**Background**

Laboratories use our bench orbital mixer to mix liquids in the wells of microplates. Its present holder takes one plate. Customers want to run two at once, so we need a double microplate holder that fits the same mixer as an option.

**Goals**

- Carry two ANSI/SLAS plates, each up to 200 g, at 1,000 rpm on a 4.5 mm diameter orbit, without rattle.
- Take bases of 127.76 x 85.48 mm, 0.25 mm over or under, with flanges 2.41, 6.10 or 7.62 mm high.
- Let either plate be loaded from above without taking out the other, with at most 20 N when the instructions are followed.
- Leave at least 6 mm of a 14.35 mm high plate to grip.
- Last five years at 20 plate changes a day in each place.

**Constraints**

- Plan size in use: at most 200 x 150 mm.
- Holder mass: at most 70 g. The mixer may carry 0.5 kg, holder included.
- Mixer platform: a flat of 120 x 66 mm with two M3 tapped posts, 24 mm apart along its length and centred on it. Each post is 5.9 mm across and 3 mm high, and tapped 6 mm deep. Nothing around the flat stands higher than it.
- The mixer comes with two M3 x 8 pan-head screws (ISO 7045), which must be used.
- Surroundings: 5 to 40 °C; wiped with mild detergent or 70% ethanol; not autoclaved.
- Volume: 3,000 a year.
- Works cost: under 8 euros, with tooling spread over five years.
- We assemble and test instruments, and have a small machine shop and printers. Regular suppliers cover sheet metal, castings, turned parts, plastics, springs, finishing and electronics.

---

### What the orbit asks

The orbit's radius is 2.25 mm. At 1,000 rpm the acceleration is 104.7² x 0.00225 = 24.7 m/s². A 200 g plate therefore throws 4.9 N, in a direction that turns once per orbit. The full 0.5 kg puts 12.3 N on the mount. The other main load is the user's hand: 20 N down at the end of a plate, well outside the platform.

### Two plates inside 200 mm

End to end, two plates need 2 x 127.76 = 256 mm, which breaks the 200 mm limit. Stacked, the lower one cannot be reached alone. So they lie with their long sides together, in two pockets that share a 2 mm divider. The shell is 180.3 x 133.7 mm at its lower edge and symmetric about the platform.

The pockets are 6.3 mm deep, which leaves 8 mm of a 14.35 mm plate to grip.

### Why a plain pocket would rattle

A rigid pocket must admit a plate 85.73 mm wide, so one of 85.23 mm would have at least 0.5 mm of play and knock on every orbit. Each plate needs fixed faces on two sides and springs opposite.

Separate metal springs would do this, but two at the side and one at the end of each nest make six a holder, or 18,000 a year to buy and fit. The 8 euro aim favours springs that are part of the tray.

The rigid nest measures 86.1 mm from the divider's stops to the side wall, and 128.4 mm from the back lips to the front buffers. The largest plate, 128.01 x 85.73 mm, fits with nearly 0.4 mm to spare each way. The springs stand inside that room.

### Side arms: short and highly stressed

Two lengths of each side wall become level arms, each freed by a slit and a floor window. Their jaws press near y = ±32 mm, between the stops at ±38.5 mm, so both stops stay loaded.

Below a thicker band at the rim, an arm is 0.9 mm thick. Its section has I of about 1.4 mm⁴, and the jaw bears 11.8 mm from the window's end. With E = 2,300 MPa, 3EI/L³ gives 5.9 N/mm. The jaw and the flared root stiffen it, so I take 6 N/mm.

- A nominal plate moves each jaw 0.72 mm: 4.3 N each, 8.6 N for the pair.
- The smallest moves it 0.47 mm: 5.6 N for the pair, against 4.9 N thrown.

The price is stress. Just inside the flare, 4.3 N on a 7.3 mm lever gives 31 N mm, or about 20 MPa at the band's inner face. The largest plate raises that to about 27 MPa. An R8 flare keeps the root from being a notch.

### A long leaf for the end

Lengthwise the spring must move further. Small hooks, 0.25 mm deep at each end, close over a 2.41 mm flange, while taller flanges are gripped between the hooks' noses. The two cases differ by 0.5 mm. A low-flange plate stands 1.4 mm into the spring, and a side arm bent that far would reach about 40 MPa.

So the front wall of each pocket becomes a leaf 76 mm long, fixed at both ends. It is 1.3 mm thick at the waist, 1.5 mm at the shoulders, and thicker at the roots. A pad in its middle pushes the plate back under two lips with an estimated 7 N. Buffers at the leaf's ends limit the pad's travel to 3.7 - 1.1 = 2.6 mm.

Taller flanges stand 1.9 mm into the spring, which raises the push to about 7 x 1.9/1.4 = 9.5 N. Half of that, over the 24 mm from the pad's edge to a shoulder, makes 114 N mm. The waist and the shoulder share it, with section moduli of 3.0 and 3.9 mm³, so the leaf sees at least 16 MPa. The largest plate stands 0.25 mm further in: at least 18 MPa, and just over 14 MPa even with a low flange.

The lips sit on 31.5 mm spans of the back wall, above floor windows. The user tucks the plate's back end under them and presses the front end down. At the rim there is 2.2 mm of side play. Chamfers on the stops and 30° ramps on the jaws take it up, starting at the rim's edge so that a plate finds no flat to land on.

### PC-ABS, moulded in a straight pull

Milling would start from a 181 x 134 x 17.5 mm block, about 480 g of plastic for a 57 g tray, 3,000 times a year. Printing needs no tool, but its long machine time also recurs with every piece. Injection moulding in one cavity suits the volume and the cost aim.

Polypropylene, at about 1,400 MPa, would cut the jaws' grip on the smallest plate to 5.6 x 1,400/2,300 = 3.4 N, less than the plate throws. Acetal springs well but shrinks about 2%, or 2.6 mm over the nest's length, against 0.8 mm for PC-ABS at 0.6%. The nest's size is then harder to hold. I choose black PC-ABS.

To keep slides out of the mould, every hook, jaw and pad stands over a floor window, through which a blade of the core rises to form its underside. The slits are 1.4 mm wide at the floor and 1.2 mm at the rim, so the core's fins stay stout. Walls have 1° of draft and ribs 0.5°. A pin gate on the middle of the divider feeds the thickest wall, and the furthest corner is about 110 mm away.

### A thin floor on a wide foot

A plain 3 mm floor would weigh 77 g by itself, over the 70 g limit. I make it 1.3 mm and rib it underneath.

If the tray stood on its two bosses alone, 20 N at the front wall would act 61 mm outside a 4.2 mm foot and pull about 290 N on the screws. Four ribs therefore frame a hub that bears on the platform out to 33 mm from the centreline. The same push then asks 20 x 32/33, or about 20 N, of both screws together. Four braces run from the bosses toward the corners, and a ninth rib ties the bosses.

The ribs are 1.1 mm thick at the floor, so sink lines will show in the pockets. The skirt stands 7 mm above the platform, which leaves room for the overhang to dip.

### Posts for side load, screws for clamping

Each boss has a 6 mm socket, 3 mm deep, that fits over a post. The posts are 3 mm high too, so a slightly shallow socket would lift the hub off the platform; the sockets must be deepened before the mould is cut. The side load then does not depend on clamping force, which will relax in plastic. Above the socket is 3.5 mm of material, so an 8 mm screw engages 4.5 mm of thread. Its 2.4 mm head ends 2.3 mm below the floor, clear of the plate.

Nothing is bought in; the screws come with the mixer.

### From mould to mixer

1. Mould the tray and let it cool flat.
2. Check the gate scar and clear flash from the slits.
3. Try the largest and smallest plates in both nests, and see that the springs return.
4. Bag and box it.
5. The user screws it to the posts, then loads the plates, which cover the screws.

### Check against the brief

| Target | Verdict |
|---|---|
| 200 x 150 mm in use | Met: under 184 x 138 mm with the springs pushed fully out |
| Holder 70 g | Met: 57 g |
| 0.5 kg in all | Met: 457 g with two 200 g plates; two of 225 g would be 7 g over |
| Plate sizes and flanges | Met: the largest, 128.01 x 85.73 mm, fits the 128.4 x 86.1 mm nest; hooks begin 2.4 mm up for low flanges, and taller ones stand between their noses |
| No rattle at 1,000 rpm | To be tested: the smallest plate is held with about 5.6 N each way, against 4.9 N |
| Load singly from above | Met: each plate has its own open pocket, though pressing one in may shift the other nest by an estimated 0.1 mm |
| 20 N to load | To be tested: estimated 17 N at most, one end first; pressed in level, the largest plate may need 28 N |
| 6 mm to grip | Met: 8 mm |
| Five years of changes | Not met yet: plates strain the side arms, and taller flanges or the largest plates the front leaves, past what PC-ABS bears for good; to be tested once both are resized |
| Platform and screws | Met at nominal sizes only: hub within 120 x 66 mm, 6 mm sockets on 5.9 mm posts, 4.5 mm of screw in 6 mm of thread; socket depth still to be changed |
| 5 to 40 °C, detergent and ethanol | To be tested on strained arms and front leaves |
| 8 euros | Not costed: mould and moulding must be priced, with tooling spread over 15,000 trays; served by one moulding, built-in springs and a mould without slides |

The arms are the weak spot. PC-ABS bears about 14 MPa for good, and they exceed that with a nominal plate, so they will creep if plates are stored in the holder. It should be left empty, and wiped empty. Daily use strains them too, and a lasting set of only 0.06 mm would bring the smallest plate's grip down to the 4.9 N thrown. The front leaves pass 14 MPa too, under taller flanges or the largest plates. Before a mould is ordered, the arms and front leaves must be resized so that the largest plate keeps them within 14 MPa and the smallest is still held; the model still has both as described above, not yet resized. The overhang is also springy: 20 N on a corner may sink it an estimated 2.2 mm. Spills run through the windows onto the mixer. This stays open: we must ask whether the mixer's top is sealed against them, and add a drip guard if it is not.

design.py (build123d, millimetres) builds the pieces and their assembly, and ends with product, the parts list, where each made piece names the folder of its shop programs. Its other words: bodies: what moves as one, the first standing still; order: each copy with the way it comes from, and how far; show: about six seconds of the product at work; stands: false if it is held, hung or bolted down; mounted: what a wall, door or bench holds; part_of: the larger machine; limbs: a latch, tab or flap that bends as part of its piece; carries: the load of its use; yearly: how many are made in a year; spec: the ratings, loads, sizes and flows of such a product.

FILE: design.py
"""Double microplate holder for an orbital mixer: one PC-ABS moulding with two sprung nests."""
from math import atan2, degrees, radians, tan

from build123d import *


# SBS nest (ANSI/SLAS 1): from the lips to the front buffers, and from the divider's stops to the side wall
NEST_L, NEST_W = 128.4, 86.1
LIP_REACH, STOP_REACH, STOP_Y = 0.9, 1.4, 38.5
BUFFER_REACH, BUFFER_SPAN = 1.1, 81  # the ends of a lining on each front wall; they end the pad's travel
POST_W = 3.4  # stops and jaws
LEAD_ANGLE = 30  # ramps that bend a spring, from the upright

# Shell
POCKET_L, POCKET_W, POCKET_R, DEPTH = LIP_REACH + NEST_L + BUFFER_REACH, NEST_W + STOP_REACH, 2.5, 6.3
WALL, DIVIDER, HEIGHT, DRAFT = 1.6, 2, 10.5, 1
RIM_R, NOTCH_R, FLOOR_R = 0.7, 0.5, 0.3
FLOOR = 1.3
SKIRT_Z = 7  # the hub stands this far below the skirt
TOP_Z = SKIRT_Z + HEIGHT
FLOOR_Z = TOP_Z - DEPTH
UNDER_Z = FLOOR_Z - FLOOR
POCKET_X = (DIVIDER + POCKET_W) / 2
SIDE_X, END_Y = POCKET_X + POCKET_W / 2, POCKET_L / 2
# The lead-ins of stops, jaws and lips begin at the rim's edge, and leave no flat for a plate to land on
FLARE = DEPTH * tan(radians(DRAFT))

# Windows in the floor free the springs, and thin the arms and back leaves up to a band at the rim
WINDOW_W, WINDOW_R, RELIEF, BAND = 3.4, 0.8, 0.3, 1.1
SPRING_R = 2.2  # eases the roots of arms and front leaves

ARM_WINDOW_Y, ARM_ROOT_Y = 29.4, 43.5
ARM_ROOT_T, ARM_TIP_T = 2.8, 0.9  # below its band
ARM_FLARE_Y, ARM_FLARE_R = 40, 8  # here the arm flares into wall and floor, so that its root is no notch
SLIT_Y, SLIT_W = 30.5, 1.4  # the slit runs on through the skirt
JAW_REACH = 1.4
JAW_RAKE, JAW_R, JAW_LEAN, JAW_FOOT = 8, 1.2, 2, 0.5  # the face bears on a round at the arm's tip, and leans onto the flange
JAW_END_Y = SLIT_Y + SLIT_W / 2 + POST_W
JAW_NOSE_Z = TOP_Z - (JAW_REACH + FLARE) / tan(radians(LEAD_ANGLE))

HOOK, HOOK_ANGLE = 0.25, 25
FLANGE_Z, HEEL_Z = FLOOR_Z + 2.4, FLOOR_Z + 1.5  # a land between these bears on the low flange
NOSE_Z = FLANGE_Z + HOOK / tan(radians(HOOK_ANGLE))

# Back leaves: each carries a lip at its middle
LEAF_PITCH, LEAF_L, LIP_L = 45.5, 31.5, 16

# Front leaf: its pad stands 1.4 into the plate's length, and pushes the flange under the lips with 7 N
PAD_L, LEDGE_W, PAD_TOP_W = 18, 1.6, 1
PAD_REACH, FINGER_PITCH = 3.7, 10  # two fingers carry the pad's ramp on, and reach down to the flange
FRONT_LEAF_L, FRONT_WINDOW_W = 76, 4.2
FRONT_ROOT_T, WAIST_T, WAIST_L = 3.4, 1.3, 44  # the leaf tapers from its roots to a waist
SHOULDER_T, SHOULDER_L = 1.5, 66  # from here it flares into buffers and floor, so that its roots are no notches
KNEE = 2.8  # the pad is chamfered this far from the wall, and ramped from there to its nose
PAD_RAMP = [(PAD_REACH, NOSE_Z), (KNEE, TOP_Z - KNEE + PAD_TOP_W), (PAD_TOP_W, TOP_Z)]

# Mount: seats for the mixer's two M3 x 8 pan-head screws (ISO 7045), and a ribbed hub
HOLE_PITCH = 24
MOUTH_D, MOUTH_DEPTH = 7, 0.4
HEAD_D, HEAD_DEPTH = 6.2, 4.7
SEAT_Z = FLOOR_Z - HEAD_DEPTH
SCREW_D, BOSS_D = 3.2, 8.6
SOCKET_D, SOCKET_DEPTH = 6, 3  # sockets sit on the platform's two tapped posts, which take the side load
RIB, RIB_DRAFT, ROOT_R = 1.1, 0.5, 0.3  # ribs under the floor
RIB_X, RIB_Y, BRACE_ANGLE = 55, 28, 40  # four ribs frame the hub, and four braces run from the bosses to the corners
HUB_L, HUB_W = 120, 66  # the ribs bear on the mixer's platform within this, and rise from there to the skirt's edge

POCKETS = [(side * POCKET_X, 0) for side in (-1, 1)]
HOLES = [(side * HOLE_PITCH / 2, 0) for side in (-1, 1)]
LEAVES = [x + side * LEAF_PITCH / 2 for x, _ in POCKETS for side in (-1, 1)]
ON_FLOOR = Plane.XY.offset(FLOOR_Z)
UPRIGHT = (Align.CENTER, Align.CENTER, Align.MIN)


def lean(height, angle):
    """The width of a slope that stands at angle to the upright."""
    return height * tan(radians(angle))


def blade(corners, top):
    """A drafted slot from the underside up to top; its corners (x, y, radius) hold at the floor."""
    with BuildPart() as slot:
        with BuildSketch() as outline:
            Polygon(*[(x, y) for x, y, _ in corners], align=None)
            for x, y, radius in corners:
                fillet(outline.vertices().sort_by_distance((x, y, 0))[0], radius)
        extrude(amount=top, dir=(0, 0, 1))
        draft(slot.faces().filter_by(Axis.Z, reverse=True), ON_FLOOR, DRAFT)
    return slot.part


def both_sides(half):
    """An outline from its right half."""
    return half + [(-x, *rest) for x, *rest in reversed(half)]


def at_arms(shape):
    """A shape of the right back arm, at all four arms."""
    return [Rot(Z=turn) * copy for turn in (0, 180) for copy in (shape, mirror(shape, Plane.XZ))]


def windows():
    """The rooms that free the arms and leaves; each ends under the jaw, lip or pad that stands over it."""
    inside, side, end = SIDE_X - WINDOW_W, SIDE_X + WALL, -END_Y - WALL
    arm = blade([(inside, ARM_WINDOW_Y, WINDOW_R), (side - ARM_TIP_T, ARM_WINDOW_Y, WINDOW_R), (side - ARM_TIP_T, ARM_FLARE_Y, ARM_FLARE_R),
                 (side - ARM_ROOT_T, ARM_ROOT_Y, SPRING_R), (inside, ARM_ROOT_Y, WINDOW_R)], JAW_NOSE_Z)
    back = blade(both_sides([(LEAF_L / 2, END_Y - WINDOW_W, WINDOW_R), (LEAF_L / 2, END_Y + RELIEF, WINDOW_R)]), TOP_Z - BAND)
    front = blade(both_sides([(WAIST_L / 2, end + WAIST_T, SPRING_R), (SHOULDER_L / 2, end + SHOULDER_T, SPRING_R),
                              (FRONT_LEAF_L / 2, end + FRONT_ROOT_T, SPRING_R), (FRONT_LEAF_L / 2, FRONT_WINDOW_W - END_Y, WINDOW_R)]),
                  TOP_Z - BAND)
    return at_arms(arm) + [Pos(X=x) * back for x in LEAVES] + [Pos(X=x) * front for x, _ in POCKETS]


def slits():
    """The cuts through the side walls at the arms' tips."""
    corners = [(SIDE_X + i * 1.5 * WALL, SLIT_Y + j * SLIT_W / 2, RELIEF) for i, j in ((-1, -1), (1, -1), (1, 1), (-1, 1))]
    return at_arms(blade(corners, TOP_Z))


def underside():
    """The room inside the skirt, below each pocket's floor."""
    grow = 2 * lean(FLOOR_Z - SKIRT_Z, DRAFT)
    with BuildPart() as room:
        with BuildSketch(Plane.XY.offset(SKIRT_Z)):
            with Locations(*POCKETS):
                RectangleRounded(POCKET_W + grow, POCKET_L + grow, POCKET_R)
        extrude(amount=UNDER_Z - SKIRT_Z, taper=DRAFT)
    return room.part


def post(reach, width, height, lead):
    """A drafted upright on a wall at x = 0, standing out toward +x, with a chamfer at its top."""
    with BuildPart() as upright:
        with BuildSketch(ON_FLOOR):
            with Locations((-WALL / 2, 0)):
                Rectangle(reach + WALL / 2, width, align=(Align.MIN, Align.CENTER))
        extrude(amount=height)
        draft(upright.faces().filter_by(Axis.Z, reverse=True), ON_FLOOR, DRAFT)
        chamfer(upright.faces().sort_by(Axis.Z)[-1].edges().sort_by(Axis.X)[-1], lead)
    return upright.part


def jaw():
    """The jaw of the right back arm: a lead-in above its nose, and below it a face that leans onto the flange."""
    nose = Plane.XY.offset(JAW_NOSE_Z)
    tip, back = SIDE_X - JAW_REACH - lean(JAW_R, JAW_RAKE), SIDE_X + WALL / 2
    with BuildPart() as head:
        with BuildSketch(nose) as outline:
            Polygon((tip, SLIT_Y), (back, SLIT_Y), (back, JAW_END_Y), (tip + lean(JAW_END_Y - SLIT_Y, JAW_RAKE), JAW_END_Y), align=None)
            fillet(outline.vertices().sort_by(Axis.X)[0], JAW_R)
        extrude(amount=JAW_NOSE_Z - FLOOR_Z - JAW_FOOT, dir=(0, 0, -1))
        draft(head.faces().filter_by(Axis.Z, reverse=True), nose, -JAW_LEAN)
        extrude(outline.sketch, amount=TOP_Z - JAW_NOSE_Z)
        split(bisect_by=Plane((SIDE_X + FLARE, 0, TOP_Z), z_dir=(1, 0, -lean(1, LEAD_ANGLE))))
    return head.part


def catch(reach, lead_in, length):
    """A hook on a wall at y = 0, standing out toward +y: a land for a low flange, a ramp over it, and the lead-in above."""
    root, land = -WALL / 2, reach - HOOK
    with BuildPart() as hook:
        with BuildSketch(Plane.YZ):
            Polygon((root, HEEL_Z), (land - lean(FLANGE_Z - HEEL_Z, DRAFT), HEEL_Z), (land, FLANGE_Z), *lead_in, (root, TOP_Z), align=None)
        extrude(amount=length / 2, both=True)
    return hook.part


def lip():
    """The catch on a back leaf, chamfered from the rim so that a flange passes straight down."""
    top = TOP_Z - BAND
    reach = LIP_REACH - lean(top - NOSE_Z, RIB_DRAFT)
    return catch(reach, [(reach, NOSE_Z), (LIP_REACH, top), (-FLARE, TOP_Z)], LIP_L)


def taper_section(width, top, bottom, angle):
    """Sketches a section that is width across at top and narrows toward bottom."""
    half, foot = width / 2, width / 2 - lean(top - bottom, angle)
    Polygon((-foot, bottom), (foot, bottom), (half, top), (-half, top), align=None)


def pad():
    """The catch on a front leaf, cut back to a ledge at the rim on two fingers."""
    with BuildPart() as pusher:
        with BuildSketch(Plane.XZ):
            with GridLocations(FINGER_PITCH, 0, 2, 1):
                taper_section(WALL, TOP_Z, HEEL_Z, DRAFT)
        extrude(amount=PAD_L, both=True)
        with Locations((0, 0, TOP_Z - BAND)):
            Box(PAD_L, 2 * LEDGE_W, BAND, align=UPRIGHT)
        add(catch(PAD_REACH, PAD_RAMP, 2 * PAD_L), mode=Mode.INTERSECT)
    return pusher.part


def ribs():
    """The hub's frame, its braces and the tie between the bosses; all rise from the hub to the skirt's edge."""
    runs = [((-SIDE_X - WALL, side * RIB_Y), 0, 3 * SIDE_X) for side in (-1, 1)]
    runs += [((side * RIB_X, -END_Y - WALL), 90, 3 * END_Y) for side in (-1, 1)]
    runs += [(hole, heading + side * BRACE_ANGLE, POCKET_L) for hole, heading in zip(HOLES, (180, 0)) for side in (-1, 1)]
    runs += [(HOLES[0], 0, HOLE_PITCH)]
    with BuildPart() as grid:
        for start, angle, length in runs:
            with BuildSketch(Plane.YZ.rotated((0, 0, angle))) as section:
                taper_section(RIB, UNDER_Z, 0, RIB_DRAFT)
            extrude(Pos(start) * section.sketch, amount=length)
        for plane, hub, edge in ((Plane.XZ, HUB_L / 2, SIDE_X - WINDOW_W), (Plane.YZ, HUB_W / 2, END_Y)):
            with BuildSketch(plane):
                Polygon(*both_sides([(hub, 0), (edge, SKIRT_Z), (POCKET_L, SKIRT_Z), (POCKET_L, TOP_Z)]), align=None)
            extrude(amount=POCKET_L, both=True, mode=Mode.INTERSECT)
        with BuildSketch():
            RectangleRounded(2 * SIDE_X + WALL, POCKET_L + WALL, POCKET_R + WALL / 2)
        extrude(amount=TOP_Z, mode=Mode.INTERSECT)
    return grid.part


def make_tray():
    rooms, jaws, cuts = windows(), at_arms(jaw()), slits()
    with BuildPart() as tray:
        # Two rounded boxes that share the divider
        with BuildSketch(Plane.XY.offset(SKIRT_Z)) as outline:
            with Locations(*POCKETS):
                RectangleRounded(POCKET_W + 2 * WALL, POCKET_L + 2 * WALL, POCKET_R + WALL)
            fillet(outline.vertices().filter_by_position(Axis.X, -DIVIDER, DIVIDER), NOTCH_R)
        extrude(amount=HEIGHT)
        draft(tray.faces().filter_by_position(Axis.Z, SKIRT_Z + 1, TOP_Z - 1), ON_FLOOR, DRAFT)
        fillet(tray.edges().group_by(Axis.Z)[-1], RIM_R)

        # Pockets above the floor, with linings on the front wall, and the room below it
        with BuildSketch(ON_FLOOR):
            with Locations(*POCKETS):
                RectangleRounded(POCKET_W, POCKET_L, POCKET_R)
        extrude(amount=DEPTH, mode=Mode.SUBTRACT)
        draft(tray.faces(Select.LAST).filter_by_position(Axis.Z, FLOOR_Z + 1, TOP_Z - 1), ON_FLOOR, DRAFT)
        with Locations(*[Pos(x, -END_Y) * Rot(Z=90) for x, _ in POCKETS]):
            add(post(BUFFER_REACH, BUFFER_SPAN, DEPTH - BAND, BUFFER_REACH / 2))
        fillet(tray.edges().filter_by_position(Axis.Z, FLOOR_Z - 0.05, FLOOR_Z + 0.05), FLOOR_R)
        add(underside(), mode=Mode.SUBTRACT)

        # Ribs and bosses, with rounded roots
        add(ribs())
        with Locations(*HOLES):
            Cone(BOSS_D / 2 - lean(UNDER_Z, RIB_DRAFT), BOSS_D / 2, UNDER_Z, align=UPRIGHT)
        fillet(tray.edges().filter_by_position(Axis.Z, UNDER_Z - 0.05, UNDER_Z + 0.05), ROOT_R)

        # Screw seats from above, sockets from below
        with Locations(*HOLES):
            Cone(SOCKET_D / 2 + lean(SOCKET_DEPTH, RIB_DRAFT), SOCKET_D / 2, SOCKET_DEPTH, align=UPRIGHT, mode=Mode.SUBTRACT)
            with Locations((0, 0, SEAT_Z)):
                Cone(HEAD_D / 2 - lean(HEAD_DEPTH, DRAFT), HEAD_D / 2, HEAD_DEPTH, align=UPRIGHT, mode=Mode.SUBTRACT)
            with Locations(ON_FLOOR):
                CounterBoreHole(SCREW_D / 2, MOUTH_D / 2, MOUTH_DEPTH)

        # Stops on the divider
        with PolarLocations(0, 2):
            with Locations((DIVIDER / 2, -STOP_Y), (DIVIDER / 2, STOP_Y)):
                add(post(STOP_REACH, POST_W, DEPTH, STOP_REACH))

        # Windows and slits free the springs; jaws, lips and pads stand over the windows
        add(rooms, mode=Mode.SUBTRACT)
        add(jaws)
        add(cuts, mode=Mode.SUBTRACT)
        with Locations(*[Pos(x, END_Y) * Rot(Z=180) for x in LEAVES]):
            add(lip())
        with Locations(*[(x, -END_Y) for x, _ in POCKETS]):
            add(pad())
    return tray.part


if __name__ == "__main__":
    assembly = Compound(children=[
        Location() * make_tray(),  # Tray-1
    ])

PLATE_W, PLATE_H = 85.48, 14.35  # SBS plate
PLATE_FRONT = [POCKET_X, PAD_REACH - END_Y, FLOOR_Z + PLATE_H]  # where a thumb presses a plate in
HINGE_Y = ARM_ROOT_Y - SPRING_R / 2
SCREW_TURN, SEAT_TURN, SCREW_AT = 9 * 360, 60, [*HOLES[1], SEAT_Z]  # the screw seats in its last sixth of a turn
SCREW_DRAG = ["thread in the mixer's platform", "head on its seat"]
NEST_SPRINGS = ["right front arm", "right back arm", "the front leaf, which bows outward as the flange passes its pad's hook"]
SIDES, ENDS = {"left": -1, "right": 1}, {"front": -1, "back": 1}


def swing(give):
    """The degrees that an arm turns when its jaw gives by so much."""
    return round(degrees(atan2(give, HINGE_Y - SLIT_Y - SLIT_W / 2)), 1)


def arm(side, end):
    """A side arm, which bends outward until the plate meets the side wall."""
    i, j = SIDES[side], ENDS[end]
    xs = sorted((i * (SIDE_X - WINDOW_W / 2), i * (SIDE_X + 2 * WALL)))
    ys = sorted((j * SLIT_Y, j * HINGE_Y))
    return {"name": f"{side} {end} arm", "of": "Tray-1", "box": [[xs[0], ys[0], 0], [xs[1], ys[1], TOP_Z + 1]],
            "at": [i * (SIDE_X + WALL / 2), j * HINGE_Y, FLOOR_Z], "axis": [0, 0, i * j], "range": [0, swing(JAW_REACH)]}


product = {
    "name": "Double microplate holder",
    "yearly": 3000,
    "pieces": {"Tray": {"folder": "tray", "material": "PC-ABS", "finish": "black plastic"}},
    "bodies": {"tray": ["Tray-1"]},
    "limbs": [arm(side, end) for side in SIDES for end in ENDS],
    "order": [{"put": ["Tray-1"]}],
    "show": [{"move": {f"{side} {end} arm": angle for end in ENDS}, "seconds": 1.5}
             for angle in (swing(JAW_REACH + PLATE_W - NEST_W), 0) for side in SIDES],
    "part_of": "microplate mixer",
    "stands": False,
    "mounted": ["Tray-1"],  # its hub stands on the mixer's platform, held by the mixer's two screws
    "carries": [{"on": ["Tray-1"], "newtons": 4.4}],  # two plates of 225 g
    "spec": {
        "size": [180, 134, TOP_Z], "grams": 57,
        "mates": [["Tray-1", "SBS nest"]],
        "meets": ["water", "ethanol"], "range_c": [5, 40],
        "rpm": 1000,  # of the 4.5 mm orbit; the tray itself doesn't spin
        "loads": [
            {"on": "Tray-1", "newtons": 12.3, "way": [-1, 0, 0], "at": [DIVIDER / 2 + STOP_REACH, STOP_Y, FLOOR_Z + 1]},  # 0.5 kg on that orbit
            {"on": "Tray-1", "newtons": 20, "way": [0, 0, -1], "at": [POCKET_X, -END_Y, TOP_Z]},  # a plate's front end is pressed in
        ],
        # The plate's curves are for a low flange: its back end is tucked under the lips, and its front end clicks in last and comes out first
        "acts": [
            {"act": "lift", "mate": "mixer platform", "from": 0, "to": 30, "grip": "Tray-1", "at": [POCKET_X, -END_Y - WALL, FLOOR_Z],
             "by": ["weight"], "curve": [[0, 0.57], [30, 0.57]], "source": "worked"},
            {"act": "mounting screw tighten", "mate": "M3 pan-head screw", "from": 0, "to": SCREW_TURN, "at": SCREW_AT, "hold": "Tray-1",
             "by": SCREW_DRAG, "curve": [[0, 5], [SCREW_TURN - SEAT_TURN, 5], [SCREW_TURN, 300]], "source": "worked"},
            {"act": "plate in nest", "mate": "SBS plate", "from": 0, "to": DEPTH, "at": PLATE_FRONT, "hold": "Tray-1", "by": NEST_SPRINGS,
             "curve": [[0, 2], [1.8, 9.5], [1.9, 6.5], [3.4, 12], [3.5, 5.5], [5.8, 5.5], [5.9, 1.5], [6.2, 1.5], [DEPTH, 12]], "source": "worked"},
            {"act": "plate out of nest", "mate": "SBS plate", "from": 0, "to": DEPTH, "at": PLATE_FRONT, "hold": "Tray-1", "by": NEST_SPRINGS,
             "curve": [[0, 9], [0.5, 10], [0.6, 5.5], [2.9, 5.5], [3, 0.5], [4.5, 1.5], [DEPTH, 1.5]], "source": "worked"},
            {"act": "mounting screw undo", "mate": "M3 pan-head screw", "from": 0, "to": SCREW_TURN, "at": SCREW_AT, "hold": "Tray-1",
             "by": SCREW_DRAG, "curve": [[0, 200], [SEAT_TURN, 5], [SCREW_TURN, 5]], "source": "worked"},
        ],
    },
}
